We run measuring rooms inside our customers' plants and build our own equipment for them. We need a large gantry coordinate measuring machine: a touch probe carried on a frame above a table, for castings, dies and welded frames that arrive on the shop floor.

1. Quantity: 20 a year. Aim for a works cost below €150,000 each, without control cabinet and probe head.
2. Measuring volume: 3,048 × 1,372 × 1,372 mm. Length error at most 0.03 mm anywhere in it, after calibration, at 20 ± 1 °C.
3. Work weighs up to 29,400 N (about 3 t) and is up to 1,600 mm wide.
4. Each linear axis travels at 250 mm/s.
5. The table lies level with the shop floor. Our pits are 700 mm deep and take a machine of 3.3 × 5.5 m in plan. Their foundations carry 20 t, work included. Nothing may stand higher than 4.6 m above the floor.
6. It takes our motorised indexing head: 62 mm wide, on a 20 mm shank, 262 mm from shoulder to stylus tip. Probe and extension weigh up to 0.2 kg.
7. Our cabinet supplies 48 V at 20 A for motors, and 24 V and 12 V for the rest. Shop air is 7 bar.
8. After an emergency stop, or loss of power or air, no axis may run on more than 100 mm, and the probe must not sink.
9. The shops are dusty, so the guides must be covered. A setter stands behind the table to reach tall work; the tread there bears 1,000 N.
10. Handrails along both long sides, at least 900 mm above the floor, with at least 100 mm (a hand, ISO 13854) between them and whatever travels past.

# The design

**What has to move, and what has to stop**

The work weighs 3 t. I estimate the frame that carries the probe at 920 kg: bridge 810, carriage and tower 86, ram and head 24. At 250 mm/s, bridge and motor rotor hold 33 J, which equals 1,060 kg of moving mass. If air fails, 24 kg of ram must be held.

**Moving the bridge, not the work**

1. *The bridge travels; the table stands still.* A moving table needs a bed of at least twice the stroke, 6.1 m, and the pit takes 5.5. It would also accelerate 3 t of work. A beam on raised runways moves less mass, but needs two long guideways on columns, aligned with each other and with the table. Here one stone carries the table and both of the bridge's tracks, which serves the cost aim.

2. *The bed is granite, 4,300 × 2,516 × 500 mm, 13.6 t.* It is lapped by its supplier with table, flat track and guide rib in one piece. It rests on three 12 t mounts, so an uneven floor cannot twist it. With bridge and work both centred at the front of the volume, the front mount carries 7.0 + 1.0 + 3.7 = about 11.7 t. Two anti-tip feet stand 2.5 mm clear.

**Keeping a steel bridge square on granite**

3. *Only the right foot is guided.* Two opposed pairs of pads, 770 mm apart, grip the rib; the left foot only rests on a flat track. Steel grows about 5.5 µm per metre and degree more than granite. Over the 2,092 mm between the tracks that is about 12 µm per degree, more than the air film. A second guide would jam.

4. *All slides float on air pads with porous graphite faces*, 26 in all, with a 10 µm film. Each rocks on a ball under an M16 × 1.5 stud that sets its gap. Even with half the bridge's 9.0 kN on one 150 mm lift pad, the pressure is 4,500 / 16,740 = 0.27 MPa, from a 0.55 MPa supply.

5. *The legs are unequal.* The right one is a box of 410 × 580 × 5 mm over lift pads 840 apart, because it resists pitching. The left is a 120 × 160 × 5 tube. They leave 1,794 mm between screw heads.

6. *The beam is a steel tube of 200 × 400 × 16*, milled to 192 × 392 with 12 mm walls. Under the carriage's 1,080 N at mid-span it sags FL³/48EI = 3 µm over 1,952 mm. Aluminium of that section would sag 9 µm. Its faces are ground and hard chromed as tracks.

**Hanging the ram without its weight**

7. *The ram is aluminium*, 100 mm square with 10 mm walls, 2,000 long: 20 kg, where steel would be 57. Nine pads hold it in two main tiers 455 apart.

8. *An air cylinder inside the ram balances it:* π/4 × (32² − 5²) × 0.3 MPa = 235 N, the weight of 24 kg. A counterweight would put another 24 kg on the carriage; this tube weighs 1.3 kg. The piston hangs on a wire from the tower.

**Driving and stopping each axis**

9. *Toothed belts drive all three axes*, through two 16:80 stages, 25:1 in all. At 160 mm per turn of the drive pulley, 250 mm/s needs 2,340 rpm of the motor's 3,000. A screw as long as the X travel would be stiffer but dearer.
   - X: 0.3 m/s² needs 320 N. The 250 W motor gives 0.8 × 25 × 0.9 / 0.0255 = 706 N. With both strands at 700 N, the nearer shaft bearing (6003) carries 1,400 × 123/85 = 2.0 kN of its 3.25 kN static rating, and the 17 mm shaft bends with 160 N/mm² at its weakest section, the pin hole of the output wheel. The hole's notch doubles that to 320, of about 500 that tempered 42CrMo4 bears in alternating bending.
   - Y: about 160 kg with its rotor needs 80 N at 0.5 m/s². The 100 W motor gives 282 N.
   - Z: the same motor; the cylinder takes the weight.
   - Head: bought. Its 0.45 N m holds 0.2 kg up to 229 mm from the tilt axis.

10. *X and Y brake on resistors, Z on a spring.* A dropped contactor puts the X and Y motors across resistors, even without power. I estimate 77 and 37 mm of run-on. The Z brake's 4 N m holds 4 × 5 / 0.0255 = 784 N at the ram, against 235.

11. *Shock absorbers of 50 mm stroke end X:* 33 J / 0.05 m = 660 N. Elastomer buffers end Y and Z.

**Making 20 a year**

- Feet, legs, brackets: laser-cut S235, bent or welded; the left leg's column and the beam are sawn from tube. The legs' joint plates start as 25 mm plate and are faced to 20 after welding.
- Carriage: sand-cast A356, drafted 1°, milled on four sides. One pattern replaces a large weldment.
- Ram housing and tower: aluminium tube and plate, welded.
- Ram: extruded tube, milled, ground and hard anodised.
- Covers of beam, legs and tower: aluminium sheet; those of the guides are steel sheet and fabric bands. The bar under the rear rim is flat steel of 45 × 30, milled to 44. End caps and tower lid are vacuum-formed ABS with 3° draft; the motor hood is sintered nylon. None needs an injection mould.
- Shafts, studs and pad caps: turned.

**Bought**

Granite, mounts, graphite discs, motors, brake, pulleys, belts, bearings, tape scales and readers, cable chains, air units, terminal and pipe fittings.

**Cables and air**

- One chain beside the right guide feeds the bridge; cables climb behind a duct on the right leg. A second chain runs along the beam, and a loop in the tower reaches the ram.
- Couplers part the Y motor, Z motor and head cables behind that duct.
- Air mains are 8 mm, pad branches 4 mm. A 1.5 l reservoir is to keep the pads afloat while the axes stop; how long it lasts must be measured.

**Assembly and service**

1. Set mounts and bed; fit the X scale, drive, absorbers, inner strips and chain.
2. Set the feet on their pads; clamp the X belt.
3. Add legs, then beam.
4. Close the carriage round the beam; bolt on the ram housing.
5. Lower in ram and counterbalance; fit Z drive, tower and Y drive.
6. Fit head and service panel; lay cables and hoses. With air on, square the axes with the studs, then lock them.
7. Fit covers, guide bands and railings.
8. Map the errors and calibrate.

A rear hatch opens to the air units and X drive without loosening the guide bands.

**Check against the brief**

1. Cost: not costed; a priced parts list is due before release. One granite for table and bridge tracks, belts, stock pulleys and mould-free covers serve it.
2. Volume: met; travels are 3,110 × 1,384 × 1,384 mm, of which 3,054 × 1,376 × 1,376 lie between the limit switches. Accuracy: missed without temperature correction, and to be tested with it. With the ram fully down, 1 µm at its lower pads becomes 4.8 µm at the tip. One degree lengthens the ram and its glued scale by 23 × 1.372 = 32 µm, more than the 30 allowed, so temperature sensors on ram, beam and bed must correct the scales.
3. Work: met; 1,794 mm clear. With 3 t at the front of the volume, the front mount is at 98% of its rating, too close for estimated masses. A stronger one must be chosen; until then heavy work belongs further back.
4. Speed: met by calculation. The X belt is soft: at 1,050 N/mm the bridge rings at 5.4 Hz and must settle before probing.
5. Pit: met; 2.96 × 4.97 m, 4.10 m above the floor, about 18 t loaded. The table is flush, but its side strips stand 12 mm proud.
6. Head: met; the ram's nose is bored for the 20 mm shank, and 0.2 kg at the tip, 119 mm from the tilt axis, takes 0.23 of the 0.45 N m.
7. Supply: met; motor peaks add up to 19 A. Pads run at 5.5 bar.
8. Stopping: to be tested; 77 mm plus the relays' delay. The brake holds the ram 3.3 times over.
9. Dust: missed; bands cover the tracks, but slits of 15 to 23 mm remain for the feet. Brush strips must close them round the feet. Their mounting and bristles are still to be worked out, as the feet pass within 2 mm of the slits' edges and the bands sag by up to 11 mm; what dust still passes, and the strips' drag on the bridge, are then to be tested. Bristles would catch the air hose that hangs in a slit behind the left foot, so a bored steel guard on the foot encloses it there. The beam's covers leave a slot 200 mm wide for ram and tower, above and below, which bellows must close. The ram is bare under its housing, where the top of Z leaves only 50 mm for folded bellows, so a wiper there must clean its faces. Tread: met on the 5 mm rear cover, where a step on the very edge, 148 mm beyond the bed, loads a 300 mm strip with 6 × 1,000 × 148 / (300 × 25) = 118 N/mm², half the yield strength of S235. The rim of the wall behind it is no tread, yet a setter will step on it and could fall into the pit. A steel bar, 30 mm wide and 44 high, therefore fills the gap between the rim and the rear cover's edge below it, over the cover's whole length, so that the cover carries a step on the rim too. The bar ends 144 mm beyond the bed, so such a step loads the cover no more than one on its edge. At the rear end of X the beam passes 1,716 mm above the tread, at head height: a mat switch must keep the bridge still while anyone stands there.
10. Handrails: met; 1,011 mm high, with at least 102 mm to whatever travels past. As 2 mm does not cover a leaning post, the left posts must be set with a 100 mm gauge against the passing leg. On the two middle left posts the set-screw bosses of the top tees look outward; facing the slim leg, they would be 0.4 mm too close. The right handrail's return across the front is 765 mm long. With the front absorber fully pressed, the right foot's toe stays 109 mm from the post that ends it; a return of 695 would leave 57. The left return is 360 mm long, which leaves 1,629 mm between the fittings of the two for work of 1,600; with 410 it would be only 1,579.

The brush strips, bellows, ram wiper, mat switch, temperature sensors and stronger front mount are not yet in the model that follows. They must be on before the first machine is delivered.

design.py (build123d, millimetres) builds the pieces and their assembly, and ends with product, the parts list, where each made piece names the folder of its shop programs. Its other words: bodies: what moves as one, the first standing still; joins: how the copies of a body hold; joints: a tree, each at 0 in the pose drawn; stops: copies that meet at the end of a range; couples: gears, screws, belts and cables; cables: drawn only; order: each copy with the way it comes from, and how far; show: about six seconds of the product at work; stands: false if it is held, hung or bolted down; mounted: what a wall, door or bench holds; carries: the load of its use; yearly: how many are made in a year; spec: the ratings, loads, sizes and flows of such a product; drives: what moves each axis; tools: tool points with their payload. Part 1 of 5:

FILE: design.py
import math
from collections import defaultdict, namedtuple
from contextlib import contextmanager
from functools import cache

from build123d import *


RIGHT, LEFT, BACK, FRONT, UP, DOWN = (1, 0, 0), (-1, 0, 0), (0, 1, 0), (0, -1, 0), (0, 0, 1), (0, 0, -1)
SIDES = (-1, 1)
PITCH = {2: 0.4, 3: 0.5, 4: 0.7, 5: 0.8, 6: 1, 8: 1.25, 10: 1.5, 12: 1.75, 20: 2.5}  # ISO 261, coarse
CLEAR = {3: 3.4, 4: 4.5, 5: 5.5, 6: 6.6, 8: 9, 10: 11, 12: 13.5}  # ISO 273, medium

# Travels from buffer to buffer: the rated stroke, and overtravel at each end, 31 on X and 6 on Y and Z
X_RANGE, Y_RANGE, Z_RANGE = (-1745, 1365), (-660, 724), (-1074, 310)
FILM = 0.01  # air under each pad
GRIND = 0.2  # left by the mill on each guide face of beam and ram; the lapping after their coating is left out

# Bed: it stands in a pit, whose bottom is z = 0
TABLE, BED_UNDER = 700, 200
BED_X, BED_Y = (-1058, 1458), (-2270, 2030)
TABLE_X, TABLE_END, STEP = (-863, 887), 1570, 650
TRACK, LEDGE, RIB_X, RIB_HALF = 570, 430, 1130, 90  # pad tracks and guide rib
INSERT_GRID, INSERT_COUNT, INSERT_CENTRE = 350, (5, 10), (12, -350)  # M10 table inserts
SUPPORTS = [(200, -1350), (-650, 1100), (1050, 1100)]
JACKS, JACK_GAP, JACK_PLATE = [(-850, -2050), (1250, -2050)], 2.5, (140, 25)  # anti-tip feet

# Guide covers
GUIDE_Y, GUIDE_SHEET = (-2270, 2180), 2
STRIP_TOP, STRIP_WIDE, STRIP_SCREW_PITCH = 712, 31, 560
INNER_STRIP_Z, OUTER_STRIP_Z = (600, 620), (380, 400)  # lower edge, screw row
STRIP_SLOT = 16  # length of the screw slots, which take up the scatter of the bed's inserts
BAND_Z, BAND_T = 704, 1
BAND_X, BAND_Y = {"left": (-1014, -910), "right": (936, 1406)}, (GUIDE_Y[0] - 40, GUIDE_Y[1])
BAND_SPRING_D, BAND_SPRING_WIRE, BAND_SPRING_COILS, BAND_SPRING_FREE, BAND_SPRING_FITTED = 21, 3, 9, 70, 50  # 310 N each
BAND_SPRING_Z, BAND_TAKE_UP = 672, 11  # the puller is free to move so far as its band stretches
END_SHEET, END_FLANGE, BAND_BAR = 5, 36, (20, 4)
END_COVER_X, END_COVER_Z = {"left": (-1057, -867), "right": (891, 1457)}, 380
END_COVER_SCREWS = {"left": [(-1020, 410), (-905, 410)], "right": [(950, 405), (1400, 405), (1130, 530)]}
REAR_WALL_Z, REAR_WALL_SCREWS = 340, [(x, z) for x in (-980, 480, 1400) for z in (365, 410)]
REAR_WALL_SCREWS += [(x, 545) for x in (-980, 1070, 1190)] + [(RIB_X, 365)]  # these take the bands' pull
HATCH, HATCH_LAP, HATCH_SCREWS_X = ((-850, 860), (445, 670)), 20, (-700, 5, 710)  # to the service panel and the X drive
HATCH_SLOT = 8  # length of the slots for its outer screws
REAR_COVER_MIDDLE, REAR_COVER_SLOT = 12, 10  # the middle screws locate the cover; the others' heads hide slots of this length
REAR_COVER_T, REAR_COVER_SCREWS = 5, [(x, y) for x in (-780, REAR_COVER_MIDDLE, 700) for y in (1620, 1990)]
RIM_BAR_WIDE, RIM_BAR_Y, RIM_BAR_SCREWS_X = 30, GUIDE_Y[1] - END_FLANGE + 15, (-780, 12, 700)  # between the rear cover and the rear wall's rim

# Air pads: diameter and height
LIFT_PAD, GUIDE_PAD, RAM_PAD, TWIN_PAD = (150, 34), (80, 20), (50, 16), (40, 16)
GRAPHITE_T, GRAPHITE_RIM, PORT_Z, TEE_REACH, ELBOW_REACH = 4, 2, 10.5, 12, 16
AIR_GROOVE, AIR_GROOVE_PITCH, FEED_IN = (3, 1.5), 12, 9  # width and depth; the outer groove lies FEED_IN inside the rim
BALL_D, SEAT_DEPTH = 10, 5  # the ball lies between the pad's socket and the stud's 90 degree cone
BALL_STAND = BALL_D / math.sqrt(2) - SEAT_DEPTH
STUD_M, STUD_PITCH, STUD_LENGTH, STUD_HEX = 16, 1.5, 54, 8
DISC_STACK, DISC_FREE = (10, 5.2, 3.2), 3.75  # DIN 2093 A10 springs as fitted: outside, bore, height; and their free height

# Belt drives: on each axis HTD 5M stages of 16:80 twice, and 160 mm for a turn of the drive pulley
Belt = namedtuple("Belt", "pitch back pitch_line depth tip_r")  # depth and tip radius are the pulley's
HTD, AT10 = Belt(5, 1.5, 0.57, 2.2, 0.5), Belt(10, 2, 0.93, 2.5, 0.8)  # ISO 13050 H5M and ISO 17396 AT10
HTD_ROOT_R, HTD_FLANK, AT10_ROOT, AT10_FLANK = 1.56, 6, 5.2, 25
PINION_TEETH, WHEEL_TEETH, STAGE_BELT, STAGE_CENTRES = 16, 80, 15, 94
ROLLER_D, ROLLER_W, ROLLER_AT, ROLLER_SLOT = 32, 15.9, (-14, 31.4), (23, 43)  # from the pinion: here the belt's path is 460.0 long, with 6.3 teeth in mesh
# A main belt's plane lies so far from the motor plate, and so far off the face that carries its tensioner
Run = namedtuple("Run", "belt teeth wide plane off slide axle thread clamp clamp_wide clamp_in bolts lug_bolts m")
LIGHT = Run(HTD, teeth=32, wide=20, plane=102, off=25, slide=10, axle=12, thread=(10, 1), clamp=(45, 135), clamp_wide=37, clamp_in=5, bolts=14.5, lug_bolts=14.5, m=4)  # Y and Z
HEAVY = Run(AT10, teeth=16, wide=50, plane=118, off=48, slide=12, axle=17, thread=(16, 1.5), clamp=(45, 205), clamp_wide=75, clamp_in=25, bolts=29.5, lug_bolts=32, m=6)  # X: 1050 N/mm at least
SHAFT_D, OUTPUT_D = 12, 17
SHOULDER_D, BEARING_D, BEARING_W = {12: 16, 17: 21}, {12: 28, 17: 35}, {12: 8, 17: 10}  # by bore: 6001-2RS and 6003-2RS
E_CLIP, AXLE_HEX = {12: (9, 18.5, 1.1), 17: (12, 23, 1.3)}, {12: 5, 17: 8}  # DIN 6799 by shaft: groove, outside, thickness
FLANGE_T, HUB_LENGTH, HUB_D, PINION_HUB_D, PIN_D = 2, 10, 32, 19, 4
SIDE_PLATE_X, SIDE_PLATE_HALF, SIDE_PLATE_T, PLATE_GAP = (-40, 234), 70, 12, 75
FIRST_STAGE, SECOND_STAGE = 11.5, 53.5  # middles of the belts, from the motor plate
PILLARS, PILLAR_D = [(45, 61.5), (218, 58)], 14
MOUNT_X, MOUNT_Z = (20, 160), (-SIDE_PLATE_T / 2, PLATE_GAP + SIDE_PLATE_T / 2)
MOTOR_X, MOTOR_PILOT, MOTOR_BOLTS, MOTOR_SOCKET = 2 * STAGE_CENTRES, 50, 32, (18, 14)
BIG_MOTOR, SMALL_MOTOR = (78, 220), (65, 160)
BRAKE_D, BRAKE_LENGTH, BRAKE_CIRCLE = 87, 40, 72
KEY_WIDE, KEY_LENGTH, KEY_SEAT, KEY_Z = 4, 16, 2.5, -25  # DIN 6885 A, for the brake
BASE_T = 10
X_BASE_SCREWS = [(0, -35), (112, -35), (245, -10), (245, 70)]
Z_BASE_SCREWS = [(x, 96) for x in (-85, -45, 125, 245)]
SLIDE_SCREW, FLEXURE_T, CLAMP_GROOVE = 45, 0.8, 3.4
LUG_LENGTH, LUG_T, Y_LUG_REACH = 30, 20, 60
BUFFER_D, BUFFER_LENGTH, BUFFER_STROKE, BUFFER_STUD = 28, 25, 12, 10
SWITCH_FACE, SWITCH_LENGTH = BUFFER_LENGTH - BUFFER_STROKE - 3, 45
ABSORBER_M, ABSORBER_BODY, ABSORBER_STROKE, ABSORBER_REACH = 25, 100, 50, 75  # at the ends of X
STOP_T, STOP_R, STOP_BASE, STOP_HEEL = 12, 21, 42, 25
Stop = namedtuple("Stop", "height spread margin thread")
BUFFER_STOP, ABSORBER_STOP = Stop(48, 16, 16, 8), Stop(52, 20, 21, ABSORBER_M)
SCALE_T, SCALE_WIDE, READER, READER_BLOCK, READER_BOLTS = 0.5, 6, (40, 16, 22), 12, 13

# Feet: each is a tunnel through which its guide band passes
SOLE_Z, DECK_Z, PLATE_T, CHEEK = 612, 720, 20, (200, 10)
LEG_Z, LEG_TOP = DECK_Z + 2 * PLATE_T, 2584
FACED_STOCK = 25  # plate for the bolted joints, which are milled to PLATE_T

# Wide leg: sizes from its centre line
WIDE = (1142, 100)
CASING_T, CASING_R, CASING_Z = 2, 12, (722, 2370)
WIDE_CASING, DUCT_OUT, DUCT_R = (222, 350), 297, 20
WIDE_BOX, WIDE_BOX_T, WIDE_FLANGE = (205, 290), 5, (217, 340)
WIDE_CASING_SCREWS = [(y, z) for y in (-250, 250) for z in (950, 1550, 2150, 2340)]
WIDE_BOLTS = [(x, s * 318) for x in (-165, -55, 55, 165) for s in SIDES]
WIDE_DOWELS = [(0, s * 318) for s in SIDES]
WIDE_SOLE, WIDE_DECK_X = ((-247, 290), (-560, 460)), (-219, 281)
SOLE_NOTCH = (-163, (-370, 340))  # its inner corners are open over the sprung studs and the belt's clamp
FOOT_MIDDLE, LIFT_SPREAD, SIDE_PAD_Z, SIDE_GAP, HANGER = -50, 420, 520, 35, (900, 172)
TOE_FRONT, TOE_Z, TOE_SCREWS_Y = -590, (745, 860), (-540, -400)
X_SCALE_Z, X_IDLER_Y, X_LUG_Y = 455, -2170, 300
STRIKER_X, STRIKER, STRIKER_T = 934, (88, 40), 20  # in the trench beside the table, near the bridge's centre of mass
GUARD_LAP, GUARD_T, GUARD_Z, GUARD_SCREW_Z = 30, 2, (640, 718), 662  # on both sides of the cables, where they pass the band
RISER_X, COUPLER_Z, COUPLERS_Y, COUPLER_SHELF = 1380, 1400, {"Y": 140, "Z": 170, "head": 200}, (52, 100, 5)  # behind the duct

# Slim leg: sizes from its centre line
SLIM = (-962, 70)
SLIM_INNER, SLIM_SEAM, SLIM_OUTER, SLIM_FRONT, SLIM_REAR = 82, -26, (-80, -178), (-135, -275), 135  # pairs: at the foot, at the top
COLUMN, COLUMN_WALL, COLUMN_X, SLIM_PLATE = (120, 160), 5, 5, (74, 122)
SLIM_BOLTS = [(x, s * 103) for x in (-52, 0, 52) for s in SIDES]
SLIM_DOWELS = [(s * 26, s * 103) for s in SIDES]
SLIM_CASING_SCREWS = [(y, z) for y in (-50, 50) for z in (950, 1550)]
CASING_BAR_Y, CASING_BARS_Z, CASING_BAR_HIGH = (-220, 85), (2150, 2340), 25  # the two upper rows of screws
FIN_T, FIN_SCREWS_Z = 10, (950, 1550, 2150)
HOSE_GUARD, HOSE_GUARD_BORE = 35, (27, 6)  # its length behind the cheek; its bore's place and diameter

# Beam
BEAM_X, BEAM_Y, BEAM_STOCK, BEAM_WALL = (-1015, 1391), 106, (200, 400), 16
BEAM_CUT = 4  # comes off each face, and takes the tube's bow and hollow with it
BEAM_HALF = (BEAM_STOCK[0] / 2 - BEAM_CUT, BEAM_STOCK[1] / 2 - BEAM_CUT)
BEAM_Z = LEG_TOP + 2 * PLATE_T + BEAM_HALF[1]
BEAM_DRAINS = [(x, s * 52) for x in range(-820, 1141, 490) for s in SIDES]  # in each wall, beside the tracks: they hold it on the mill and drain the plating bath
BEAM_FEET_X, BEAM_FOOT = (-952, 1000, 1280), (60, 150)
BEAM_FOOT_BOLTS = [(x, s * 127) for x in (-38, 38) for s in SIDES]
BEAM_FOOT_DOWELS = [(0, s * 127) for s in SIDES]
BEAM_FOOT_SCREWS = [(a * 35, b * 55) for a in SIDES for b in SIDES]
END_PLATE_T, END_PLATE_BOLTS = 10, [(s * 60, z) for s in SIDES for z in (-155, 155)]
Y_IDLER_X, Y_PULLEY_X, Y_STOP_Z, Y_SCALE_Z = -945, 1400, 150, -140
Y_BRACKET_T, Y_BRACKET_SCREWS = 6, [(x, z) for x in (1280, 1360) for z in (115, 160)]

# Beam covers: sizes across are from their middle
COVER_X, COVER_Y, COVER_T, SEAM = (-1030, 1406), 75, 2, 1
COVER_Z = (2371, 2723, 3015, 3320)  # underside, edges of the dark band, top
COVER_HALF, COVER_LEAN, COVER_R, LIP, LIP_R, FOLD_R = 425, {"upper": 15, "lower": 18}, 25, 25, 6, 3
DARK_HALF, DARK_OVERLAP, DARK_END_R = 398, 33, 50
END_PANEL_X, END_PANEL_T = 1140, 3  # the seam in the front's dark band
SLOT_Y = (-331, -131)  # where ram and tower pass
COVER_SCREW_IN, COVER_SCREWS_Y = 24, (345, 365)
BULKHEAD_T, BULKHEAD_R, BULKHEAD_TAB = 5, 8, 38
CAPS = {"upper left": (160, 12, 130), "lower left": (160, 38, 130), "upper right": (52, 16, 30), "lower right": (50, 12, 30)}  # depth, lean, spacer
CAP_WALL, CAP_DRAFT, CAP_SCREWS_Y = 3, 3, (-250, 250)
HOOD, HOOD_Z, HOOD_WALL, HOOD_SLOTS = (261, 339, 268), 2727, 4, (117, 42, 4, 20)  # slots: first, pitch, count, width
GROMMET, GROMMET_D = (-320, 2950), 16  # for the Y motor's cable
TRAY_Y, TRAY_Z, TRAY = 340, 2700, (84, 50)

# Carriage: the ram's axis in the machine's frame, then sizes from the beam's centre line
RAM_AT = (-12, -180)
SADDLE_HALF, SADDLE_FRONT, SADDLE_REAR, SADDLE_TOP, SADDLE_WALL, CAST_DRAFT = 200, -162, 131, 255, 20, 1
SADDLE_WINDOW = ((-108, 108), (-85, 80))
Y_PAD_X, Y_PAD_Z = 150, 130  # the rear pads lie high, to hold the overhanging ram's moment
RIM_SCREWS = [(x, s * 245) for x in (-160, 0, 160) for s in SIDES]

# Ram, its housing and the tower: sizes from the ram's axis. The ram stands corner forward.
RAM_END, RAM_HALF, RAM_R, RAM_LENGTH = 2040, 50, 10, 2000
RAM_STOCK, RAM_WALL, RAM_STOCK_R = 110, 15, 25  # 5 comes off each face
NOSE_T, RAM_CAP_T, SPIGOT, SHANK_D = 15, 20, 20, 20
RAM_TOP = RAM_END + NOSE_T + RAM_LENGTH
HOUSING, HOUSING_WALL, HOUSING_Z = 170, 12, (2400, 2956)
RAM_TIERS, TWIN_OFFSET, Z_READER = (2440, 2895), 25, (-35, 2750)
WEB_Z, WEB_T, WEB_SCREW_X, WEB_DOWEL_X = (2610, 2936), 20, 119, 85
SADDLE_FACE = BEAM_Y + SADDLE_FRONT - RAM_AT[1]
Z_BELT, Z_PULLEY_Z, Z_IDLER_Z = (180, SADDLE_FACE - BASE_T - SIDE_PLATE_HALF), 2900, 4600
Z_BUFFER, Z_SENSOR, HEAD_CABLE = (60, 96), (95, 96), (-38, 0)
COUPLER_M = 16  # thread of the cable couplers, and the hole that their plugs pass
CYLINDER, CYLINDER_WALL, CYLINDER_LENGTH, PISTON_Z, WIRE_D = 32, 3, 1460, (2912, 2940), 5  # counterbalance
WIRE_ARM_Z, WIRE_ARM_T = 4690, 20  # 300 of wire stay free above the ram, so that it bends at 3 N/mm
POST, POST_WALL, POSTS = (40, 60), 4, [(-80, 85), (Z_BELT[0] + LIGHT.off + 20, Z_BELT[1])]
POST_PLAY = 1  # lets the plates slide down the posts
SLEEVE_D = 14  # keeps the tensioner's bolts from crushing the post
TOWER_FOOT_T, TOWER_FOOT_SCREWS = 20, [(x, y) for x in (-80, 170) for y in (160, 220)]
TOWER, TOWER_Z, TOWER_HALF, TOWER_DEPTH = (78, 80), (3335, 4762), (217, 202), 230  # half widths at foot and top
TOWER_T, TOWER_R, PANEL_HALF, PANEL_SET, LID_HEIGHT = 1.5, 25, 150, 5, 30
DECK_T, TOWER_DECKS = 10, (3345, RAM_TOP + RAM_CAP_T + Z_RANGE[1] + BUFFER_LENGTH)
SHELL_SCREWS_Y, PANEL_SCREWS_X, POST_CAP_T = (-170, 170), (-163, 163), 8
LENS, LENS_T, LAMP_Z = (244, 90, 105), 4, 4735  # width, height, depth

# Probe head: sizes down from the ram's end
HEAD_WIDE, HEAD_Z, PIVOT, KNUCKLE_END, PROBE_END, TIP = 62, (-107, -52), -143, -180, -218, -262

# Service panel behind the bed, boards and cable chains
PANEL_X, PANEL_Y, PANEL_Z, PANEL_T, SHELF = (-860, 400), 2045, (345, 640), 5, 125
PANEL_SCREWS = [(x, z) for x in (-845, -30, 380) for z in (380, 600)]
AIR_Z, PORT_OUT, UNIT_HALF, COUPLING_X = (560, 430), 28, 25, -815  # lines to the pads and to the counterbalance
TANK, TANK_X, AIR_TEE_X = (100, 260), -400, -130
AIR_UNITS = [("Filter regulator", -730, AIR_Z[0]), ("Air valve", -610, AIR_Z[0]), ("Pressure switch", -260, AIR_Z[1]), ("Balance regulator", -400, AIR_Z[1]), ("Pressure switch", -540, AIR_Z[1]),
             ("Air tee", AIR_TEE_X, AIR_Z[0])]
CONTACTOR, CONTACTOR_AT = (45, 95, 58), (330, 480)
RESISTOR, RESISTORS = (65, 26, 24), {"X braking resistor": (300, 550), "Y braking resistor": (300, 605)}
MANIFOLD_HALF, GALLERY, BRANCHES, BRANCH_Y = 65, (11, 10), (-36, -12, 12, 36), 21
SOCKETS, SOCKET_D, SOCKET_Y, SOCKET_TOP = {"Terminal socket": 80, "Signal socket": 150, "Probe socket": 260, "Drive socket": 330}, 30, 80, 25
JUNCTION_BOARD, INTERLOCK_BOARD, INTERLOCK = (126, 86), (166, 106), (130, 540)
BOARD_T, BOARD_R, BOARD_STAND, BOARD_SCREW_IN = 1.6, 3, 10, 8
PLUG_PITCH = 3.81
INTERLOCK_PLUGS = {"cabinet": (-20, -43), "trunk": (0, 43), "terminal": (40, -43), "pad air": (68, 14), "balance air": (68, 0), "first limit": (-66, 14), "second limit": (-66, 0), "valve": (68, -14),
                   "data": (-20, -29), "contactor": (-66, -14)}
JUNCTION_PLUGS = {"in": (0, -33), "out": (0, 33), "first reader": (-42, 12), "second reader": (-42, -12), "first limit": (0, 12), "second limit": (0, -12), "brake": (42, 12), "lamp": (42, -12)}
CHAIN, CHAIN_R, CHAIN_PITCH, CHAIN_LAG, CHAIN_END = (76, 24), 75, 40, 60, (50, 8)  # the fixed end lies CHAIN_LAG behind the moving one
X_CHAIN, CHAIN_RUN = (1365, -120), {"X": 930, "Y": 360}

PIPE_D, PIPE_WALL, FITTING_D, FITTING_REACH, PIPE_STOP, POST_FOOT = 42.4, 3.2, 54, 62, 24, 6
RAIL_X, RAIL_Z, POSTS_Y = {"left": -1230, "right": 1580}, (1240, 1690), (-2350, -620, 840, 2300)  # the legs pass them with 100 to spare, for a hand
RETURNS = {"left front": 360, "left rear": 335, "right front": 765, "right rear": 630}  # the right front post keeps 100 from the toe, and the work passes between the front two
TERMINAL, TERMINAL_X, TERMINAL_HALF = [(-250, 22), (25, 128), (25, 45), (-50, 45), (-50, -5), (-250, -33)], 1170, 240  # its right half

# What stands on the table
STANDS, STAND_BASE, STAND_POST, SPHERE_D, SPHERE_STEM = [(-390, 1100), (612, 1105)], (115, 20), (24, 200), 25, 25
RACK_AT, RACK_POST, RACK_Z, RACK = (765, 1500), (24, 820), (990, 1457), ((-68, 122), (-20, 20), 20)


# ---------------------------------------------------------------- features that many pieces share

def middle(span):
    return (span[0] + span[1]) / 2


def width(span):
    return span[1] - span[0]


def both(half):
    return (-half, half)


def facing(spot, way, across=None):
    """The place at spot whose z points that way."""
    return Plane(spot, x_dir=across, z_dir=way).location


def slab(x, y, z, r=0, mode=Mode.ADD, on=Plane.XY, taper=0):
    """A block between limits, its upright edges rounded by r."""
    with BuildSketch(on.offset(z[0])) as outline:
        with Locations((middle(x), middle(y))):
            RectangleRounded(abs(width(x)), abs(width(y)), r) if r else Rectangle(abs(width(x)), abs(width(y)))
    extrude(outline.sketch, abs(width(z)), dir=on.z_dir * math.copysign(1, width(z)), taper=taper, mode=mode)


def prism(corners, z, r=0, mode=Mode.ADD, on=Plane.XY):
    """An outline through corners, all rounded by r, from one level to another."""
    with BuildSketch(on.offset(z[0])) as outline:
        Polygon(*corners, align=None)
        if r:
            fillet(outline.vertices(), r)
    extrude(outline.sketch, width(z), dir=on.z_dir, mode=mode)


def turn(profile, mode=Mode.ADD):
    """A body of revolution about z through (radius, height) corners."""
    with BuildSketch(Plane.XZ) as half:
        Polygon(*profile, align=None)
    revolve(half.sketch, Axis.Z, mode=mode)


def rounds(spots, way, d, length, mode=Mode.ADD):
    """A cylinder from each spot."""
    with Locations(*[facing(spot, way) for spot in spots]):
        Cylinder(d / 2, length, align=(Align.CENTER, Align.CENTER, Align.MIN), mode=mode)


def cones(spots, way, wide, narrow, length, mode=Mode.SUBTRACT):
    with Locations(*[facing(spot, way) for spot in spots]):
        Cone(wide / 2, narrow / 2, length, align=(Align.CENTER, Align.CENTER, Align.MIN), mode=mode)


def holes(spots, way, d, depth):
    rounds(spots, way, d, depth, Mode.SUBTRACT)


def slots(spots, way, along, d, length, depth):
    """Slotted holes, d wide, whose length lies along that direction."""
    with BuildSketch(*[Plane(spot, x_dir=along, z_dir=way) for spot in spots]) as outline:
        SlotOverall(length, d)
    extrude(outline.sketch, depth, dir=way, mode=Mode.SUBTRACT)


def blind(spots, way, d, depth):
    """A drilled hole that ends in the drill's point."""
    holes(spots, way, d, depth)
    cones([Vector(spot) + Vector(way) * depth for spot in spots], way, d, 0, d / 2 / math.tan(math.radians(59)))


def tapped(spots, way, m, depth):
    """A blind thread, its core hole three pitches deeper."""
    blind(spots, way, round(m - PITCH[m], 1), depth + 3 * PITCH[m])
    holes(spots, way, m, depth)


def countersunk(spots, way, m, depth):
    """For ISO 10642."""
    holes(spots, way, CLEAR[m], depth)
    cones(spots, way, 2.24 * m, 0, 1.12 * m)


def hexagon(flats, z, mode=Mode.ADD):
    with BuildSketch(Plane.XY.offset(z[0])) as outline:
        RegularPolygon(flats / 2, 6, major_radius=False)
    extrude(outline.sketch, width(z), mode=mode)


def level(spots, z):
    return [(x, y, z) for x, y in spots]


def fold(corners, t, radii, span, on):
    """Bent sheet. One face runs through corners, the metal lies t to its left, and radii are those inside the bends."""
    points = [Vector(*corner) for corner in corners]
    lefts = [Vector(a.Y - b.Y, b.X - a.X).normalized() for a, b in zip(points, points[1:])]
    mitres = [lefts[0], *[(a + b) / (1 + a.dot(b)) for a, b in zip(lefts, lefts[1:])], lefts[-1]]
    others = [point + mitre * t for point, mitre in zip(points, mitres)]
    with BuildSketch(on.offset(span[0])) as profile:
        Polygon(*[(p.X, p.Y) for p in points + others[::-1]], align=None)
        for k, r in enumerate(radii, 1):
            outer, inner = (points[k], others[k]) if lefts[k - 1].cross(lefts[k]).Z > 0 else (others[k], points[k])
            fillet(profile.vertices().sort_by_distance(outer)[0], r + t)
            fillet(profile.vertices().sort_by_distance(inner)[0], r)
    extrude(profile.sketch, width(span), dir=on.z_dir)


def wedge(faces, inset=0):
    """The convex body behind faces (point, outward normal), each moved in by inset."""
    with BuildPart() as body:
        Box(12000, 12000, 12000)
        for point, normal in faces:
            split(bisect_by=Plane(point, z_dir=normal).offset(-inset), keep=Keep.BOTTOM)
    return body.part


def leaning(a, b, plane):
    """The face through two points of a principal plane, square to that plane; the body lies to the left of a to b."""
    start, end = plane.from_local_coords(a), plane.from_local_coords(b)
    return start, (end - start).cross(plane.z_dir).normalized()


def tube(size, wall, z, r=None, mode=Mode.ADD, on=Plane.XY):
    """Stock rectangular tube."""
    r = r or 2 * wall
    with BuildSketch(on.offset(z[0])) as outline:
        RectangleRounded(*size, r)
        bore = (size[0] - 2 * wall, size[1] - 2 * wall)
        RectangleRounded(*bore, r - wall, mode=Mode.SUBTRACT) if r > wall else Rectangle(*bore, mode=Mode.SUBTRACT)
    extrude(outline.sketch, width(z), dir=on.z_dir, mode=mode)


DIAMOND = Plane.XY.rotated((0, 0, 45))  # x faces to the right rear, y to the left rear
ACROSS = Plane(origin=(0, 0, 0), x_dir=BACK, z_dir=RIGHT)  # y to the right, z up


# ---------------------------------------------------------------- standard parts

CAP_HEAD = {3: 5.5, 4: 7, 5: 8.5, 6: 10, 8: 13, 10: 16, 12: 18}
BUTTON_HEAD = {3: (5.7, 1.65), 4: (7.6, 2.2), 5: (9.5, 2.75), 6: (10.5, 3.3)}
KEY = {3: 2.5, 4: 3, 5: 4, 6: 5, 8: 6, 10: 8, 12: 10}


@cache
def make_screw(kind, m, length):
    """ISO 4762 cap, ISO 7380 button, ISO 10642 countersunk, ISO 4026 set screw or ISO 4017 bolt."""
    r, tip = m / 2, [(0, -length), (m / 2 - 0.4, -length), (m / 2, 0.4 - length)]
    with BuildPart() as screw:
        if kind == "cap":
            turn([*tip, (r, 0), (CAP_HEAD[m] / 2, 0), (CAP_HEAD[m] / 2, 0.9 * m), (CAP_HEAD[m] / 2 - 0.1 * m, m), (0, m)])
            hexagon(KEY[m], (0.45 * m, m), Mode.SUBTRACT)
        elif kind == "button":
            d, h = BUTTON_HEAD[m]
            turn([*tip, (r, 0), (d / 2, 0), (d / 2, 0.15 * h), (0.4 * d, 0.65 * h), (0.22 * d, h), (0, h)])
            hexagon(0.6 * m, (0.3 * h, h), Mode.SUBTRACT)
        elif kind == "countersunk":
            turn([*tip, (r, -0.62 * m), (1.12 * m, 0), (0, 0)])
            hexagon(0.6 * m, (-0.44 * m, 0), Mode.SUBTRACT)
        elif kind == "set":
            turn([*tip, (r, 0), (0, 0)])
            hexagon(0.5 * m, (-0.5 * m, 0), Mode.SUBTRACT)
        else:
            turn([*tip, (r, 0), (0, 0)])
            hexagon(1.5 * m, (0, 0.625 * m))
    return screw.part


@cache
def make_nut(m, flats, height):
    with BuildPart() as nut:
        hexagon(flats, (0, height))
        holes([(0, 0, 0)], UP, m, height)
    return nut.part


@cache
def make_pin(d, length, bore=0):
    """A dowel, or with a bore a spring pin."""
    with BuildPart() as pin:
        lead = d / 10
        turn([(bore / 2, 0), (d / 2 - lead, 0), (d / 2, lead), (d / 2, length - lead), (d / 2 - lead, length), (bore / 2, length)])
    return pin.part


@cache
def make_ring(bore, d, height):
    """A bearing's ring, a washer or a stack of disc springs."""
    with BuildPart() as ring:
        turn([(bore / 2, 0), (d / 2, 0), (d / 2, height), (bore / 2, height)])
    return ring.part


def make_ball():
    with BuildPart() as ball:
        Sphere(BALL_D / 2)
    return ball.part


def make_e_clip(shaft_d):
    groove, d, t = E_CLIP[shaft_d]
    with BuildPart() as clip:
        turn([(groove / 2, 0), (d / 2, 0), (d / 2, t), (groove / 2, t)])
        slab((0, d), both(0.42 * groove), (0, t), mode=Mode.SUBTRACT)
    return clip.part


def make_piston_seal():
    with BuildPart() as seal:
        Torus(14.75, 1.25)
    return seal.part


@cache
def make_spacer(m, length):
    """A hexagon spacer: its stud points to -z, its tapped end to +z."""
    with BuildPart() as spacer:
        hexagon(round(1.6 * m), (0, length))
        rounds([(0, 0, 0)], DOWN, m, 1.5 * m)
        holes([(0, 0, length)], DOWN, m, min(2.4 * m, length - 2))
    return spacer.part


def make_tee(through):
    """A push-in tee or elbow for 4 mm hose: its M5 stud points to -x, and the hose comes from -y."""
    with BuildPart() as tee:
        rounds([(0, 0, 0)], LEFT, 5, 4)
        rounds([(0, 0, 0)], RIGHT, 8, TEE_REACH - 1)
        rounds([(TEE_REACH, -12, 0)], BACK, 9.5, 24 if through else 17)
        holes([(TEE_REACH, -12, 0)], BACK, 4.2, 24 if through else 14)
        holes([(-4, 0, 0)], RIGHT, 2.5, TEE_REACH + 4)
    return tee.part


def make_large_elbow():
    """A push-in elbow for 8 mm hose: its M10 x 1 stud points to -x, and the hose comes from -y."""
    with BuildPart() as elbow:
        rounds([(0, 0, 0)], LEFT, 10, 7)
        rounds([(0, 0, 0)], RIGHT, 13, ELBOW_REACH)
        rounds([(ELBOW_REACH, -16, 0)], BACK, 14.5, 24)
        holes([(ELBOW_REACH, -16, 0)], BACK, 8.2, 21)
        holes([(-7, 0, 0)], RIGHT, 6, ELBOW_REACH + 7)
    return elbow.part


def make_blanking_plug():
    with BuildPart() as blank:
        turn([(0, -14), (3.6, -14), (4.1, -13.5), (4.1, 0), (6, 0), (6, 5), (0, 5)])
    return blank.part


def key_outline(radial, mode=Mode.ADD):
    """Along a shaft on the z axis, on its +x side."""
    with BuildSketch(ACROSS.offset(radial[0])) as outline:
        with Locations((0, KEY_Z)):
            SlotOverall(KEY_LENGTH, KEY_WIDE, rotation=90)
    extrude(outline.sketch, width(radial), dir=RIGHT, mode=mode)


KEY_FLOOR = SHAFT_D / 2 - KEY_SEAT


def make_key():
    with BuildPart() as key:
        key_outline((KEY_FLOOR, KEY_FLOOR + KEY_WIDE))
    return key.part


def make_buffer():
    """An elastomer profile damper on an M8 stud. Carriage and rotor at full speed bring it 5 J."""
    r = BUFFER_D / 2
    with BuildPart() as buffer:
        turn([(0, -BUFFER_STUD), (4, -BUFFER_STUD), (4, 0), (r - 3, 0), (r, 6), (r, BUFFER_LENGTH - 6), (r - 3, BUFFER_LENGTH), (0, BUFFER_LENGTH)])
    return buffer.part


def make_absorber():
    """A hydraulic shock absorber, M25 x 1.5, with its lock nut. The unbraked bridge brings it 33 J, which is 660 N over its stroke;
    the sprung guide pads yield at 1030 N, and the bridge tips at 1650 N."""
    r, nose = ABSORBER_M / 2, 10
    button = nose + ABSORBER_STROKE
    with BuildPart() as absorber:
        turn([(0, nose - ABSORBER_BODY), (r, nose - ABSORBER_BODY), (r, nose), (4, nose), (4, button), (11, button), (11, ABSORBER_REACH - 2), (9, ABSORBER_REACH), (0, ABSORBER_REACH)])
        hexagon(32, (0, 8))
    return absorber.part


def make_coupler():
    """A panel feed-through, M16 x 1.5, with a cable's plug on each end; its flange lies on z = 0."""
    r = COUPLER_M / 2
    with BuildPart() as coupler:
        turn([(0, -40), (5, -40), (r - 1, -34), (r - 1, -16), (r, -16), (r, 4), (r - 1, 4), (r - 1, 24), (5, 30), (0, 30)])
        hexagon(19, (0, 4))
    return coupler.part


def make_limit_switch():
    """An M12 x 1 barrel with its lock nut. Nothing touches it: it opens 28 before a shock absorber is met or 4 before a buffer, and stays behind their strokes."""
    with BuildPart() as switch:
        rounds([(0, 0, SWITCH_FACE)], DOWN, 12, SWITCH_LENGTH)
        hexagon(17, (0, 4))
    return switch.part


@cache
def make_scale(length):
    """A gilt steel tape along x."""
    with BuildPart() as tape:
        slab(both(length / 2), both(SCALE_WIDE / 2), (0, SCALE_T))
    return tape.part


READER_SCREWS = [(s * READER_BOLTS, 0) for s in SIDES]


def make_reader():
    """Its back lies on z = 0, and its window looks down at the scale. The studs of the pads set its gap."""
    with BuildPart() as reader:
        slab(both(READER[0] / 2), both(READER[1] / 2), (-READER[2], 0), 2)
        slab(both(6), both(4), (-READER[2], 1 - READER[2]), mode=Mode.SUBTRACT)
        holes(level(READER_SCREWS, 0), DOWN, 4, 12)
    return reader.part


MOTOR_SCREWS = [(a * MOTOR_BOLTS, b * MOTOR_BOLTS) for a in SIDES for b in SIDES]
MOTOR_SHAFT, MOTOR_FLANGE_T = 31, 8


@cache
def make_motor(d, length):
    """A DC servomotor with its tachogenerator behind it, and there its socket; the face of its flange is z = 0."""
    with BuildPart() as motor:
        slab(both(40), both(40), (-MOTOR_FLANGE_T, 0), 6)
        turn([(0, -length), (d / 2 - 10, -length), (d / 2 - 7, 3 - length), (d / 2 - 7, 40 - length), (d / 2, 40 - length), (d / 2, 0),
              (MOTOR_PILOT / 2 - 0.02, 0), (MOTOR_PILOT / 2 - 0.02, 2.5), (0, 2.5)])
        for way in (BACK, FRONT):
            rounds([(0, 0, 55 - length)], way, 16, d / 2 + 3)  # brush caps
        rounds([(0, 0, 20 - length)], LEFT, MOTOR_SOCKET[0], d / 2 - 7 + MOTOR_SOCKET[1])
        holes([(0, 0, 2.5)], DOWN, SHAFT_D + 0.06, 42.5)
        holes(level(MOTOR_SCREWS, 0), DOWN, CLEAR[5], MOTOR_FLANGE_T)
    return motor.part


def make_motor_shaft():
    with BuildPart() as shaft:
        turn([(0, -39.9), (SHAFT_D / 2, -39.9), (SHAFT_D / 2, MOTOR_SHAFT - 0.5), (SHAFT_D / 2 - 0.5, MOTOR_SHAFT), (0, MOTOR_SHAFT)])
        holes([(0, -SHAFT_D, 8)], BACK, PIN_D, 2 * SHAFT_D)
    return shaft.part


BRAKE_SCREWS = [(BRAKE_CIRCLE / 2 * math.cos(math.radians(a)), BRAKE_CIRCLE / 2 * math.sin(math.radians(a))) for a in (90, 210, 330)]


def make_brake():
    """A spring-applied brake; the face of its friction plate is z = 0."""
    with BuildPart() as brake:
        r = BRAKE_D / 2
        turn([(15, 0), (r, 0), (r, -4), (r - 4, -4), (r - 4, -11), (r, -11), (r, -BRAKE_LENGTH), (15, -BRAKE_LENGTH)])
        holes(level(BRAKE_SCREWS, 0), DOWN, CLEAR[4], BRAKE_LENGTH)
    return brake.part


def make_brake_hub():
    with BuildPart() as hub:
        turn([(SHAFT_D / 2 - 0.01, -1), (14.9, -1), (14.9, -25), (SHAFT_D / 2 - 0.01, -25)])
        slab((0, KEY_FLOOR + KEY_WIDE + 0.3), both(KEY_WIDE / 2), (-25, -1), mode=Mode.SUBTRACT)
    return hub.part


def pulley_radius(teeth, belt=HTD):
    return teeth * belt.pitch / (2 * math.pi) - belt.pitch_line


def belt_radius(run):
    """To the back of a main belt."""
    return pulley_radius(run.teeth, run.belt) + run.belt.back


def belt_loop(wheels, back, wide):
    """A toothed belt round wheels (centre, radius), anticlockwise; a negative radius is a roller on its back. Only the back is drawn."""
    for grow, mode in ((back, Mode.ADD), (0, Mode.SUBTRACT)):
        rims = [(Vector(*centre), r + grow - back * (r < 0)) for centre, r in wheels]
        strands = []
        for (a, ra), (b, rb) in zip(rims, rims[1:] + rims[:1]):
            way = (b - a).normalized().rotate(Axis.Z, math.degrees(math.asin((ra - rb) / (b - a).length)))
            out = way.cross(Vector(UP))
            strands.append((a + out * ra, b + out * rb, way))
        with BuildSketch(Plane.XY.offset(-wide / 2)) as outline:
            with BuildLine():
                for (start, end, way), (onward, _, _) in zip(strands, strands[1:] + strands[:1]):
                    Line(start, end)
                    TangentArc(end, onward, tangent=way)
            make_face()
        extrude(outline.sketch, wide, dir=UP, mode=mode)


def make_stage_belt():
    with BuildPart() as belt:
        belt_loop([((0, 0), pulley_radius(WHEEL_TEETH)), ((STAGE_CENTRES, 0), pulley_radius(PINION_TEETH)), ((STAGE_CENTRES + ROLLER_AT[0], ROLLER_AT[1]), -ROLLER_D / 2)], HTD.back, STAGE_BELT)
    return belt.part


def make_main_belt(run, centres):
    with BuildPart() as belt:
        belt_loop([((x, 0), pulley_radius(run.teeth, run.belt)) for x in (0, centres)], run.belt.back, run.wide)
    return belt.part


def make_support():
    """A levelling vibration mount for 12 t; the front one carries 7.4 t of the machine, and its share of the work."""
    with BuildPart() as support:
        turn([(0, 0), (150, 0), (150, 20), (125, 20), (125, 110), (110, 130), (30, 130), (30, BED_UNDER - 25), (100, BED_UNDER - 20), (100, BED_UNDER), (0, BED_UNDER)])
        hexagon(85, (130, 155))
    return support.part


KNUCKLE_WIDE = 24


def make_head_body():
    """The motorised indexing head: shank, body and plug."""
    with BuildPart() as body:
        turn([(0, 30), (SHANK_D / 2 - 1, 30), (SHANK_D / 2 - 0.01, 29), (SHANK_D / 2 - 0.01, 0), (29, 0), (29, -10), (19, -18), (19, -34), (13, -40), (13, HEAD_Z[1]), (0, HEAD_Z[1])])
        slab(both(HEAD_WIDE / 2), both(HEAD_WIDE / 2), HEAD_Z, 10)
        chamfer(body.edges().filter_by(Plane.XY).filter_by_position(Axis.Z, *HEAD_Z).filter_by(lambda e: e.center().X ** 2 + e.center().Y ** 2 > 400), 5)
        rounds([(0, -HEAD_WIDE / 2 - 1.5, middle(HEAD_Z))], BACK, 38, 3)
        prism([(-28, -62), (-44, -66), (-57, -88), (-57, -104), (-28, -96)], both(9), on=Plane.XZ)
        holes([(0, 0, HEAD_Z[0])], UP, 30.06, 20)
    return body.part


def make_head_fork():
    with BuildPart() as fork:
        with Locations((0, 0, PIVOT)):
            Sphere(HEAD_WIDE / 2 + 2)
        turn([(0, HEAD_Z[0] + 19.9), (15, HEAD_Z[0] + 19.9), (15, HEAD_Z[0] - 0.1), (25, HEAD_Z[0] - 0.1), (28, PIVOT + 14), (0, PIVOT + 14)])
        slab(both(KNUCKLE_WIDE / 2 + 0.05), both(40), (PIVOT - 40, PIVOT + 31), mode=Mode.SUBTRACT)
        holes([(-24, 0, PIVOT)], RIGHT, 16.06, 48)
    return fork.part


def make_head_knuckle():
    with BuildPart() as knuckle:
        rounds([(-KNUCKLE_WIDE / 2, 0, PIVOT)], RIGHT, 61, KNUCKLE_WIDE)
        rounds([(-23, 0, PIVOT)], RIGHT, 16, 46)
        rounds([(0, 0, KNUCKLE_END)], UP, 16, 12)
        holes([(0, 0, KNUCKLE_END)], UP, 8, 8)  # M8 probe mount
    return knuckle.part


def make_probe():
    """A trigger probe: M8 above, M2 below."""
    with BuildPart() as probe:
        length = KNUCKLE_END - PROBE_END
        turn([(0, 5), (4, 5), (4, 0), (6.5, 0), (6.5, -18), (6, -18), (6, -21), (6.5, -21), (6.5, 4 - length), (4.5, -length), (1, -length), (1, 4 - length), (0, 4 - length)])
    return probe.part


def make_stylus():
    """M2, with a ruby ball of 4."""
    with BuildPart() as stylus:
        length = PROBE_END - TIP
        turn([(0, 3), (1, 3), (1, 0), (2, 0), (2, -8), (1, -11), (1, 2 - length), (0, 2 - length)])
        with Locations((0, 0, 2 - length)):
            Sphere(2)
    return stylus.part


def make_sphere():
    """A ceramic reference sphere on an M6 stem."""
    with BuildPart() as sphere:
        turn([(0, -10), (3, -10), (3, 0), (6, 0), (6, 5), (4, 8), (4, 20), (0, 20)])
        with Locations((0, 0, SPHERE_STEM)):
            Sphere(SPHERE_D / 2)
    return sphere.part


def make_knob():
    with BuildPart() as knob:
        turn([(0, -14), (5, -14), (5, 0), (10, 0), (8, 12), (12, 28), (9, 44), (0, 46)])
    return knob.part


def make_lamp():
    """A 24 V panel lamp with an M16 x 1.5 barrel."""
    with BuildPart() as lamp:
        turn([(0, -30), (8, -30), (8, 0), (11, 0), (11, 3), (7, 7), (0, 7)])
    return lamp.part


def make_tapping_screw():
    """4.2 x 16, for plastics."""
    with BuildPart() as screw:
        turn([(0, -16), (0.4, -16), (2.1, -12.6), (2.1, 0), (4, 0), (4, 2), (2.6, 3.4), (0, 3.4)])
    return screw.part


# ---------------------------------------------------------------- bed and guide covers

GUIDE_MIDDLE = middle(GUIDE_Y)
STRIP_SCREWS_Y = [(k - 3.5) * STRIP_SCREW_PITCH for k in range(8)]
X_BELT_X, X_BELT_Z = TABLE_X[1] + HEAVY.off, SOLE_Z - LUG_T - FLEXURE_T - belt_radius(HEAVY)
X_DRIVE = facing((X_BELT_X - HEAVY.plane, BED_Y[1] + BASE_T + SIDE_PLATE_HALF, X_BELT_Z), RIGHT, DOWN)
FOOT_Y = WIDE[1] + FOOT_MIDDLE
X_STOPS = [facing((STRIKER_X, FOOT_Y + end + s * (STRIKER_T / 2 + ABSORBER_REACH), LEDGE), UP, (0, -s, 0)) for end, s in zip(X_RANGE, SIDES)]
X_CHAIN_AT = facing((*X_CHAIN, LEDGE), UP, BACK)
Y_CHAIN_AT = Pos(RAM_AT[0] + CHAIN_END[0] / 2, TRAY_Y, TRAY_Z)
CHAIN_SCREWS = [(CHAIN_LAG + 20, s * 22) for s in SIDES]
CHAIN_END_SCREWS = [(-CHAIN_END[0] / 2, s * 22) for s in SIDES]
TABLE_INSERTS = [(INSERT_CENTRE[0] + (i - (INSERT_COUNT[0] - 1) / 2) * INSERT_GRID, INSERT_CENTRE[1] + (k - (INSERT_COUNT[1] - 1) / 2) * INSERT_GRID)
                 for i in range(INSERT_COUNT[0]) for k in range(INSERT_COUNT[1])]


def spot(at, *point):
    """Where a point of the frame at lies."""
    return (at * Pos(*point)).position


def stop_screws(stop):
    return [(-STOP_BASE, s * stop.spread) for s in SIDES]


BED_INSERTS = [  # thread, spots, direction
    (10, level([*TABLE_INSERTS, RACK_AT], TABLE), DOWN),
    (6, [(TABLE_X[0], GUIDE_MIDDLE + y, INNER_STRIP_Z[1]) for y in STRIP_SCREWS_Y], RIGHT),
    (6, [(TABLE_X[1], GUIDE_MIDDLE + y, INNER_STRIP_Z[1]) for y in STRIP_SCREWS_Y], LEFT),
    (6, [(BED_X[0], GUIDE_MIDDLE + y, OUTER_STRIP_Z[1]) for y in STRIP_SCREWS_Y], RIGHT),
    (6, [(BED_X[1], GUIDE_MIDDLE + y, OUTER_STRIP_Z[1]) for y in STRIP_SCREWS_Y], LEFT),
    (6, [(x, BED_Y[0], z) for side in END_COVER_SCREWS.values() for x, z in side], BACK),
    (6, [(x, BED_Y[1], z) for x, z in REAR_WALL_SCREWS], FRONT),
    (6, level(REAR_COVER_SCREWS, STEP), DOWN),
    (8, [spot(at, x, y, 0) for at in X_STOPS for x, y in stop_screws(ABSORBER_STOP)], DOWN),
    (8, [(TABLE_X[1], X_IDLER_Y + s * SLIDE_SCREW, X_BELT_Z) for s in SIDES], LEFT),
    (6, [(x, BED_Y[1], z) for x, z in PANEL_SCREWS], FRONT),
    (5, [spot(X_CHAIN_AT, x, y, 0) for x, y in CHAIN_SCREWS], DOWN),
    (8, [spot(X_DRIVE, x, -SIDE_PLATE_HALF - BASE_T, z) for x, z in X_BASE_SCREWS], FRONT),
]


def make_bed():
    """Black granite, lapped by the stoneworks and supplied with its inserts bonded in."""
    rib = (RIB_X - RIB_HALF, RIB_X + RIB_HALF)
    with BuildPart() as bed:
        prism([(BED_X[0], BED_UNDER), (BED_X[1], BED_UNDER), (BED_X[1], LEDGE), (rib[1], LEDGE), (rib[1], TRACK), (rib[0], TRACK), (rib[0], LEDGE),
               (TABLE_X[1], LEDGE), (TABLE_X[1], TABLE), (TABLE_X[0], TABLE), (TABLE_X[0], TRACK), (BED_X[0], TRACK)], (-BED_Y[1], -BED_Y[0]), on=Plane.XZ)
        slab(TABLE_X, (TABLE_END, BED_Y[1]), (STEP, TABLE), mode=Mode.SUBTRACT)
        chamfer(bed.faces().sort_by(Axis.Z)[-1].edges().filter_by(Axis.X), 5)
        for m, spots, way in BED_INSERTS:
            holes(spots, way, m, 2.5 * m)
    return bed.part


def make_jack_plate():
    with BuildPart() as plate:
        slab(both(JACK_PLATE[0] / 2), both(JACK_PLATE[0] / 2), (0, JACK_PLATE[1]), 15)
        holes([(0, 0, 0)], UP, 20, JACK_PLATE[1])
    return plate.part


def strip(edge, row):
    """An angle along y: its upright leg lies on x = 0 and its top points to +x."""
    half = width(GUIDE_Y) / 2
    fold([(STRIP_WIDE, STRIP_TOP - TABLE), (0, STRIP_TOP - TABLE), (0, edge - TABLE)], GUIDE_SHEET, [2], both(half), Plane.XZ)
    slots([(0, y, row - TABLE) for y in STRIP_SCREWS_Y], RIGHT, BACK, CLEAR[6], STRIP_SLOT, GUIDE_SHEET)


def make_inner_strip():
    with BuildPart() as angle:
        strip(*INNER_STRIP_Z)
        for s in SIDES:  # room for the X drive
            slab((0, GUIDE_SHEET), (s * (BED_Y[1] - GUIDE_MIDDLE - 5), s * width(GUIDE_Y)), (INNER_STRIP_Z[0] - TABLE, STEP - TABLE), mode=Mode.SUBTRACT)
    return angle.part


def make_outer_strip():
    with BuildPart() as angle:
        strip(*OUTER_STRIP_Z)
    return angle.part


def band_screws(side):
    half = width(BAND_X[side]) / 2 - 18
    return [-half, half] if side == "left" else [-half, -half / 3, half / 3, half]


BAND_SCREWS_Y = (BAND_Y[0] + 18, BAND_Y[1] - 18)


@cache
def make_band(side):
    """Coated fabric; the foot's cheeks run in the slits beside it. Its springs keep the sag to 11 of the 42 over the studs."""
    with BuildPart() as band:
        slab(both(width(BAND_X[side]) / 2), both(width(BAND_Y) / 2), (0, BAND_T))
        holes([(x, y - middle(BAND_Y), 0) for x in band_screws(side) for y in BAND_SCREWS_Y], UP, CLEAR[5], BAND_T)
    return band.part


@cache
def make_band_bar(side):
    with BuildPart() as bar:
        slab(both(width(BAND_X[side]) / 2), both(BAND_BAR[0] / 2), (0, BAND_BAR[1]), 3)
        holes([(x, 0, 0) for x in band_screws(side)], UP, CLEAR[5], BAND_BAR[1])
    return bar.part


@cache
def make_end_cover(side):
    """Closes a guide in front and carries its band's puller; its back lies on y = 0."""
    x, top = middle(BAND_X[side]), BAND_Z - END_SHEET - TABLE
    with BuildPart() as cover:
        fold([(END_FLANGE, top), (-END_SHEET, top), (-END_SHEET, END_COVER_Z - TABLE)], END_SHEET, [END_SHEET], [edge - x for edge in END_COVER_X[side]], ACROSS)
        holes([(u - x, 0, z - TABLE) for u, z in END_COVER_SCREWS[side]], FRONT, CLEAR[6], END_SHEET)
        holes([(u, 0, BAND_SPRING_Z - TABLE) for u in band_screws(side)], FRONT, 8, END_SHEET)
    return cover.part


PULLER_FRONT = -2 * END_SHEET - BAND_SPRING_FITTED

@cache
def make_band_puller(side):
    """Slides on the end cover and on its guide screws; springs between the two keep the band taut."""
    top, row = BAND_Z - TABLE, BAND_SPRING_Z - TABLE
    with BuildPart() as puller:
        fold([(END_FLANGE, top), (PULLER_FRONT, top), (PULLER_FRONT, row - 16)], END_SHEET, [END_SHEET], both(width(BAND_X[side]) / 2), ACROSS)
        holes([(u, BAND_SCREWS_Y[0] - GUIDE_Y[0], top) for u in band_screws(side)], DOWN, 5, END_SHEET)
        holes([(u, PULLER_FRONT, row) for u in band_screws(side)], BACK, CLEAR[8], END_SHEET)
    return puller.part


def make_band_spring():
    """A compression spring, as fitted."""
    return make_ring(BAND_SPRING_D - 2 * BAND_SPRING_WIRE, BAND_SPRING_D, BAND_SPRING_FITTED)


HATCH_SCREWS = [(x, z + s * HATCH_LAP / 2) for x in HATCH_SCREWS_X for z, s in zip(HATCH[1], SIDES)]


def make_rear_wall():
    """Stands behind the bed, hides the X drive and carries both bands; its inner face is y = 0."""
    top = BAND_Z - TABLE
    with BuildPart() as wall:
        fold([(END_SHEET, REAR_WALL_Z - TABLE), (END_SHEET, top), (-END_FLANGE, top)], END_SHEET, [END_SHEET], (BED_X[0] + 1, BED_X[1] - 1), ACROSS)
        for x in (TABLE_X[0] - 1, TABLE_X[1] + 1):  # for the inner strips
            slab((x - 3, x + 3), (-END_FLANGE, END_SHEET), (top - 12, top), mode=Mode.SUBTRACT)
        holes([(x, 0, z - TABLE) for x, z in REAR_WALL_SCREWS], BACK, CLEAR[6], END_SHEET)
        holes([(middle(BAND_X[side]) + x, BAND_SCREWS_Y[1] - GUIDE_Y[1], top) for side in BAND_X for x in band_screws(side)], DOWN, 5, END_SHEET)
        slab(HATCH[0], [z - TABLE for z in HATCH[1]], (-END_SHEET, 0), 20, Mode.SUBTRACT, Plane.XZ)
        holes([(x, 0, z - TABLE) for x, z in HATCH_SCREWS], BACK, 5, END_SHEET)
    return wall.part


def make_service_hatch():
    """Comes off without the bands being loosened; y is up."""
    with BuildPart() as hatch:
        slab(*[(low - HATCH_LAP, high + HATCH_LAP) for low, high in HATCH], (-GUIDE_SHEET, 0), 10)
        holes([(x, y, 0) for x, y in HATCH_SCREWS if x == HATCH_SCREWS_X[1]], DOWN, CLEAR[5], GUIDE_SHEET)
        slots([(x, y, 0) for x, y in HATCH_SCREWS if x != HATCH_SCREWS_X[1]], DOWN, RIGHT, CLEAR[5], HATCH_SLOT, GUIDE_SHEET)
    return hatch.part


def make_rear_cover():
    """Lies on the step behind the table, and is trodden on: 1 kN on its very edge bends it with 118 MPa."""
    with BuildPart() as cover:
        slab((TABLE_X[0] + 2, TABLE_X[1] - 2), (2, GUIDE_Y[1] - TABLE_END - 2), (0, REAR_COVER_T), 5)
        holes([(x, y - TABLE_END, 0) for x, y in REAR_COVER_SCREWS if x == REAR_COVER_MIDDLE], UP, CLEAR[6], REAR_COVER_T)
        holes([(x, RIM_BAR_Y - TABLE_END, 0) for x in RIM_BAR_SCREWS_X], UP, CLEAR[6], REAR_COVER_T)
        slots([(x, y - TABLE_END, 0) for x, y in REAR_COVER_SCREWS if x != REAR_COVER_MIDDLE], UP, RIGHT, CLEAR[6], REAR_COVER_SLOT, REAR_COVER_T)
    return cover.part


def make_rim_bar():
    """Stands on the rear cover's edge and bears the rear wall's rim, so that the cover carries a step there too."""
    with BuildPart() as bar:
        slab((TABLE_X[0] + 2, TABLE_X[1] - 2), both(RIM_BAR_WIDE / 2), (0, BAND_Z - END_SHEET - STEP - REAR_COVER_T))
        tapped([(x, 0, 0) for x in RIM_BAR_SCREWS_X], UP, 6, 9)
    return bar.part


def make_stand_base():
    with BuildPart() as base:
        slab(both(STAND_BASE[0] / 2), both(STAND_BASE[0] / 2), (0, STAND_BASE[1]), 8)
        holes([(0, 0, 0)], UP, 10, STAND_BASE[1])
    return base.part


def make_stand_post():
    r, high = STAND_POST[0] / 2, STAND_POST[1]
    with BuildPart() as post:
        turn([(0, -16), (4, -16), (5, -15), (5, -4), (3.8, -4), (3.8, 0), (r, 0), (r, high - 70), (7, high - 50), (7, high - 0.5), (6.5, high), (0, high)])
        tapped([(0, 0, high)], DOWN, 6, 13)
    return post.part


def make_rack_post():
    with BuildPart() as post:
        rounds([(0, 0, 0)], UP, *RACK_POST)
        tapped([(0, 0, 0)], UP, 10, 24)
        tapped([(0, 0, RACK_POST[1])], DOWN, 10, 24)
    return post.part


RACK_PORTS, RACK_SEAT, RACK_NECK = [(x, 0) for x in (-48, 35, 68, 101)], (14, 14), 10  # the seat's diameter and depth


def make_rack():
    """Holds spare probes, which are changed by hand: each stands on the cone of its seat, with its stylus through the neck."""
    with BuildPart() as rack:
        slab(RACK[0], RACK[1], (0, RACK[2]), 8)
        holes([(0, 0, 0)], UP, RACK_POST[0] + 0.2, RACK[2])
        blind(level(RACK_PORTS, RACK[2]), DOWN, *RACK_SEAT)
        holes(level(RACK_PORTS, 0), UP, RACK_NECK, RACK[2])
        holes([(0, RACK[1][0], RACK[2] / 2)], BACK, 6, -RACK[1][0])
    return rack.part


# ---------------------------------------------------------------- air pads

def air_grooves(d):
    """Their radii, from the outermost in."""
    return range(d // 2 - FEED_IN, AIR_GROOVE[0], -AIR_GROOVE_PITCH)


@cache
def make_pad_cap(d, h):
    """Air enters at the side, fills the grooves and seeps out through the graphite, which is bonded to the lands between them."""
    r, seat, rings, (wide, deep) = d / 2, d / 2 - GRAPHITE_RIM, air_grooves(d), AIR_GROOVE
    with BuildPart() as cap:
        turn([(0, GRAPHITE_T), (seat, GRAPHITE_T), (seat, 1), (r, 1), (r, 15), (min(r - 1, d / 4 + 8), h), (0, h)])
        with BuildSketch(Plane.XY.offset(GRAPHITE_T)):
            for ring in rings:
                Circle(ring + wide / 2)
                Circle(ring - wide / 2, mode=Mode.SUBTRACT)
            if len(rings) > 1:
                with Locations((0, middle((rings[0], rings[-1])))):
                    Rectangle(wide, rings[0] - rings[-1])
        extrude(amount=deep, mode=Mode.SUBTRACT)
        with Locations((0, 0, h + BALL_STAND)):
            Sphere(BALL_D / 2, mode=Mode.SUBTRACT)
        tapped([(r, 0, PORT_Z)], LEFT, 5, 6)
        blind([(r, 0, PORT_Z)], LEFT, 4.2, 13)
        blind([(rings[0], 0, GRAPHITE_T + deep)], UP, 2.5, PORT_Z - GRAPHITE_T - deep)
    return cap.part


@cache
def make_graphite(d):
    """Drawn as it is after bonding and lapping."""
    with BuildPart() as disc:
        rounds([(0, 0, 0)], UP, d - 2 * GRAPHITE_RIM - 0.1, GRAPHITE_T)
    return disc.part


SPRING_FLOOR = math.sqrt(BALL_D ** 2 - DISC_STACK[1] ** 2) / 2 - BALL_STAND + DISC_STACK[2]  # from the stud's nose; the ball sits in the first disc's bore


@cache
def make_stud(sprung):
    """Sets its pad's gap. A fixed stud has a cone for the ball; a sprung one a bore for the ball and its disc springs."""
    r = STUD_M / 2
    nose = [(0, SPRING_FLOOR), (5.1, SPRING_FLOOR), (5.1, 0)] if sprung else [(0, SEAT_DEPTH), (SEAT_DEPTH, 0)]
    with BuildPart() as stud:
        turn([*nose, (r - 1.2, 0), (r, 1.2), (r, STUD_LENGTH - 1.2), (r - 1.2, STUD_LENGTH), (0, STUD_LENGTH)])
        blind([(0, 0, STUD_LENGTH)], DOWN, STUD_HEX, 12)
        hexagon(STUD_HEX, (STUD_LENGTH - 8, STUD_LENGTH), Mode.SUBTRACT)
    return stud.part


# ---------------------------------------------------------------- belt drives

STAGE_FACE = STAGE_BELT + 2
WHEEL_NOSE, PULLEY_START = FIRST_STAGE - STAGE_FACE / 2, PLATE_GAP + BEARING_W[OUTPUT_D]
WHEEL_LENGTH = WHEEL_NOSE + STAGE_FACE + FLANGE_T + HUB_LENGTH + 1
WHEEL_HOLES = (6, 39, 24)  # count, radius, diameter


def main_face(run):
    return run.wide + run.belt.pitch * 0.4
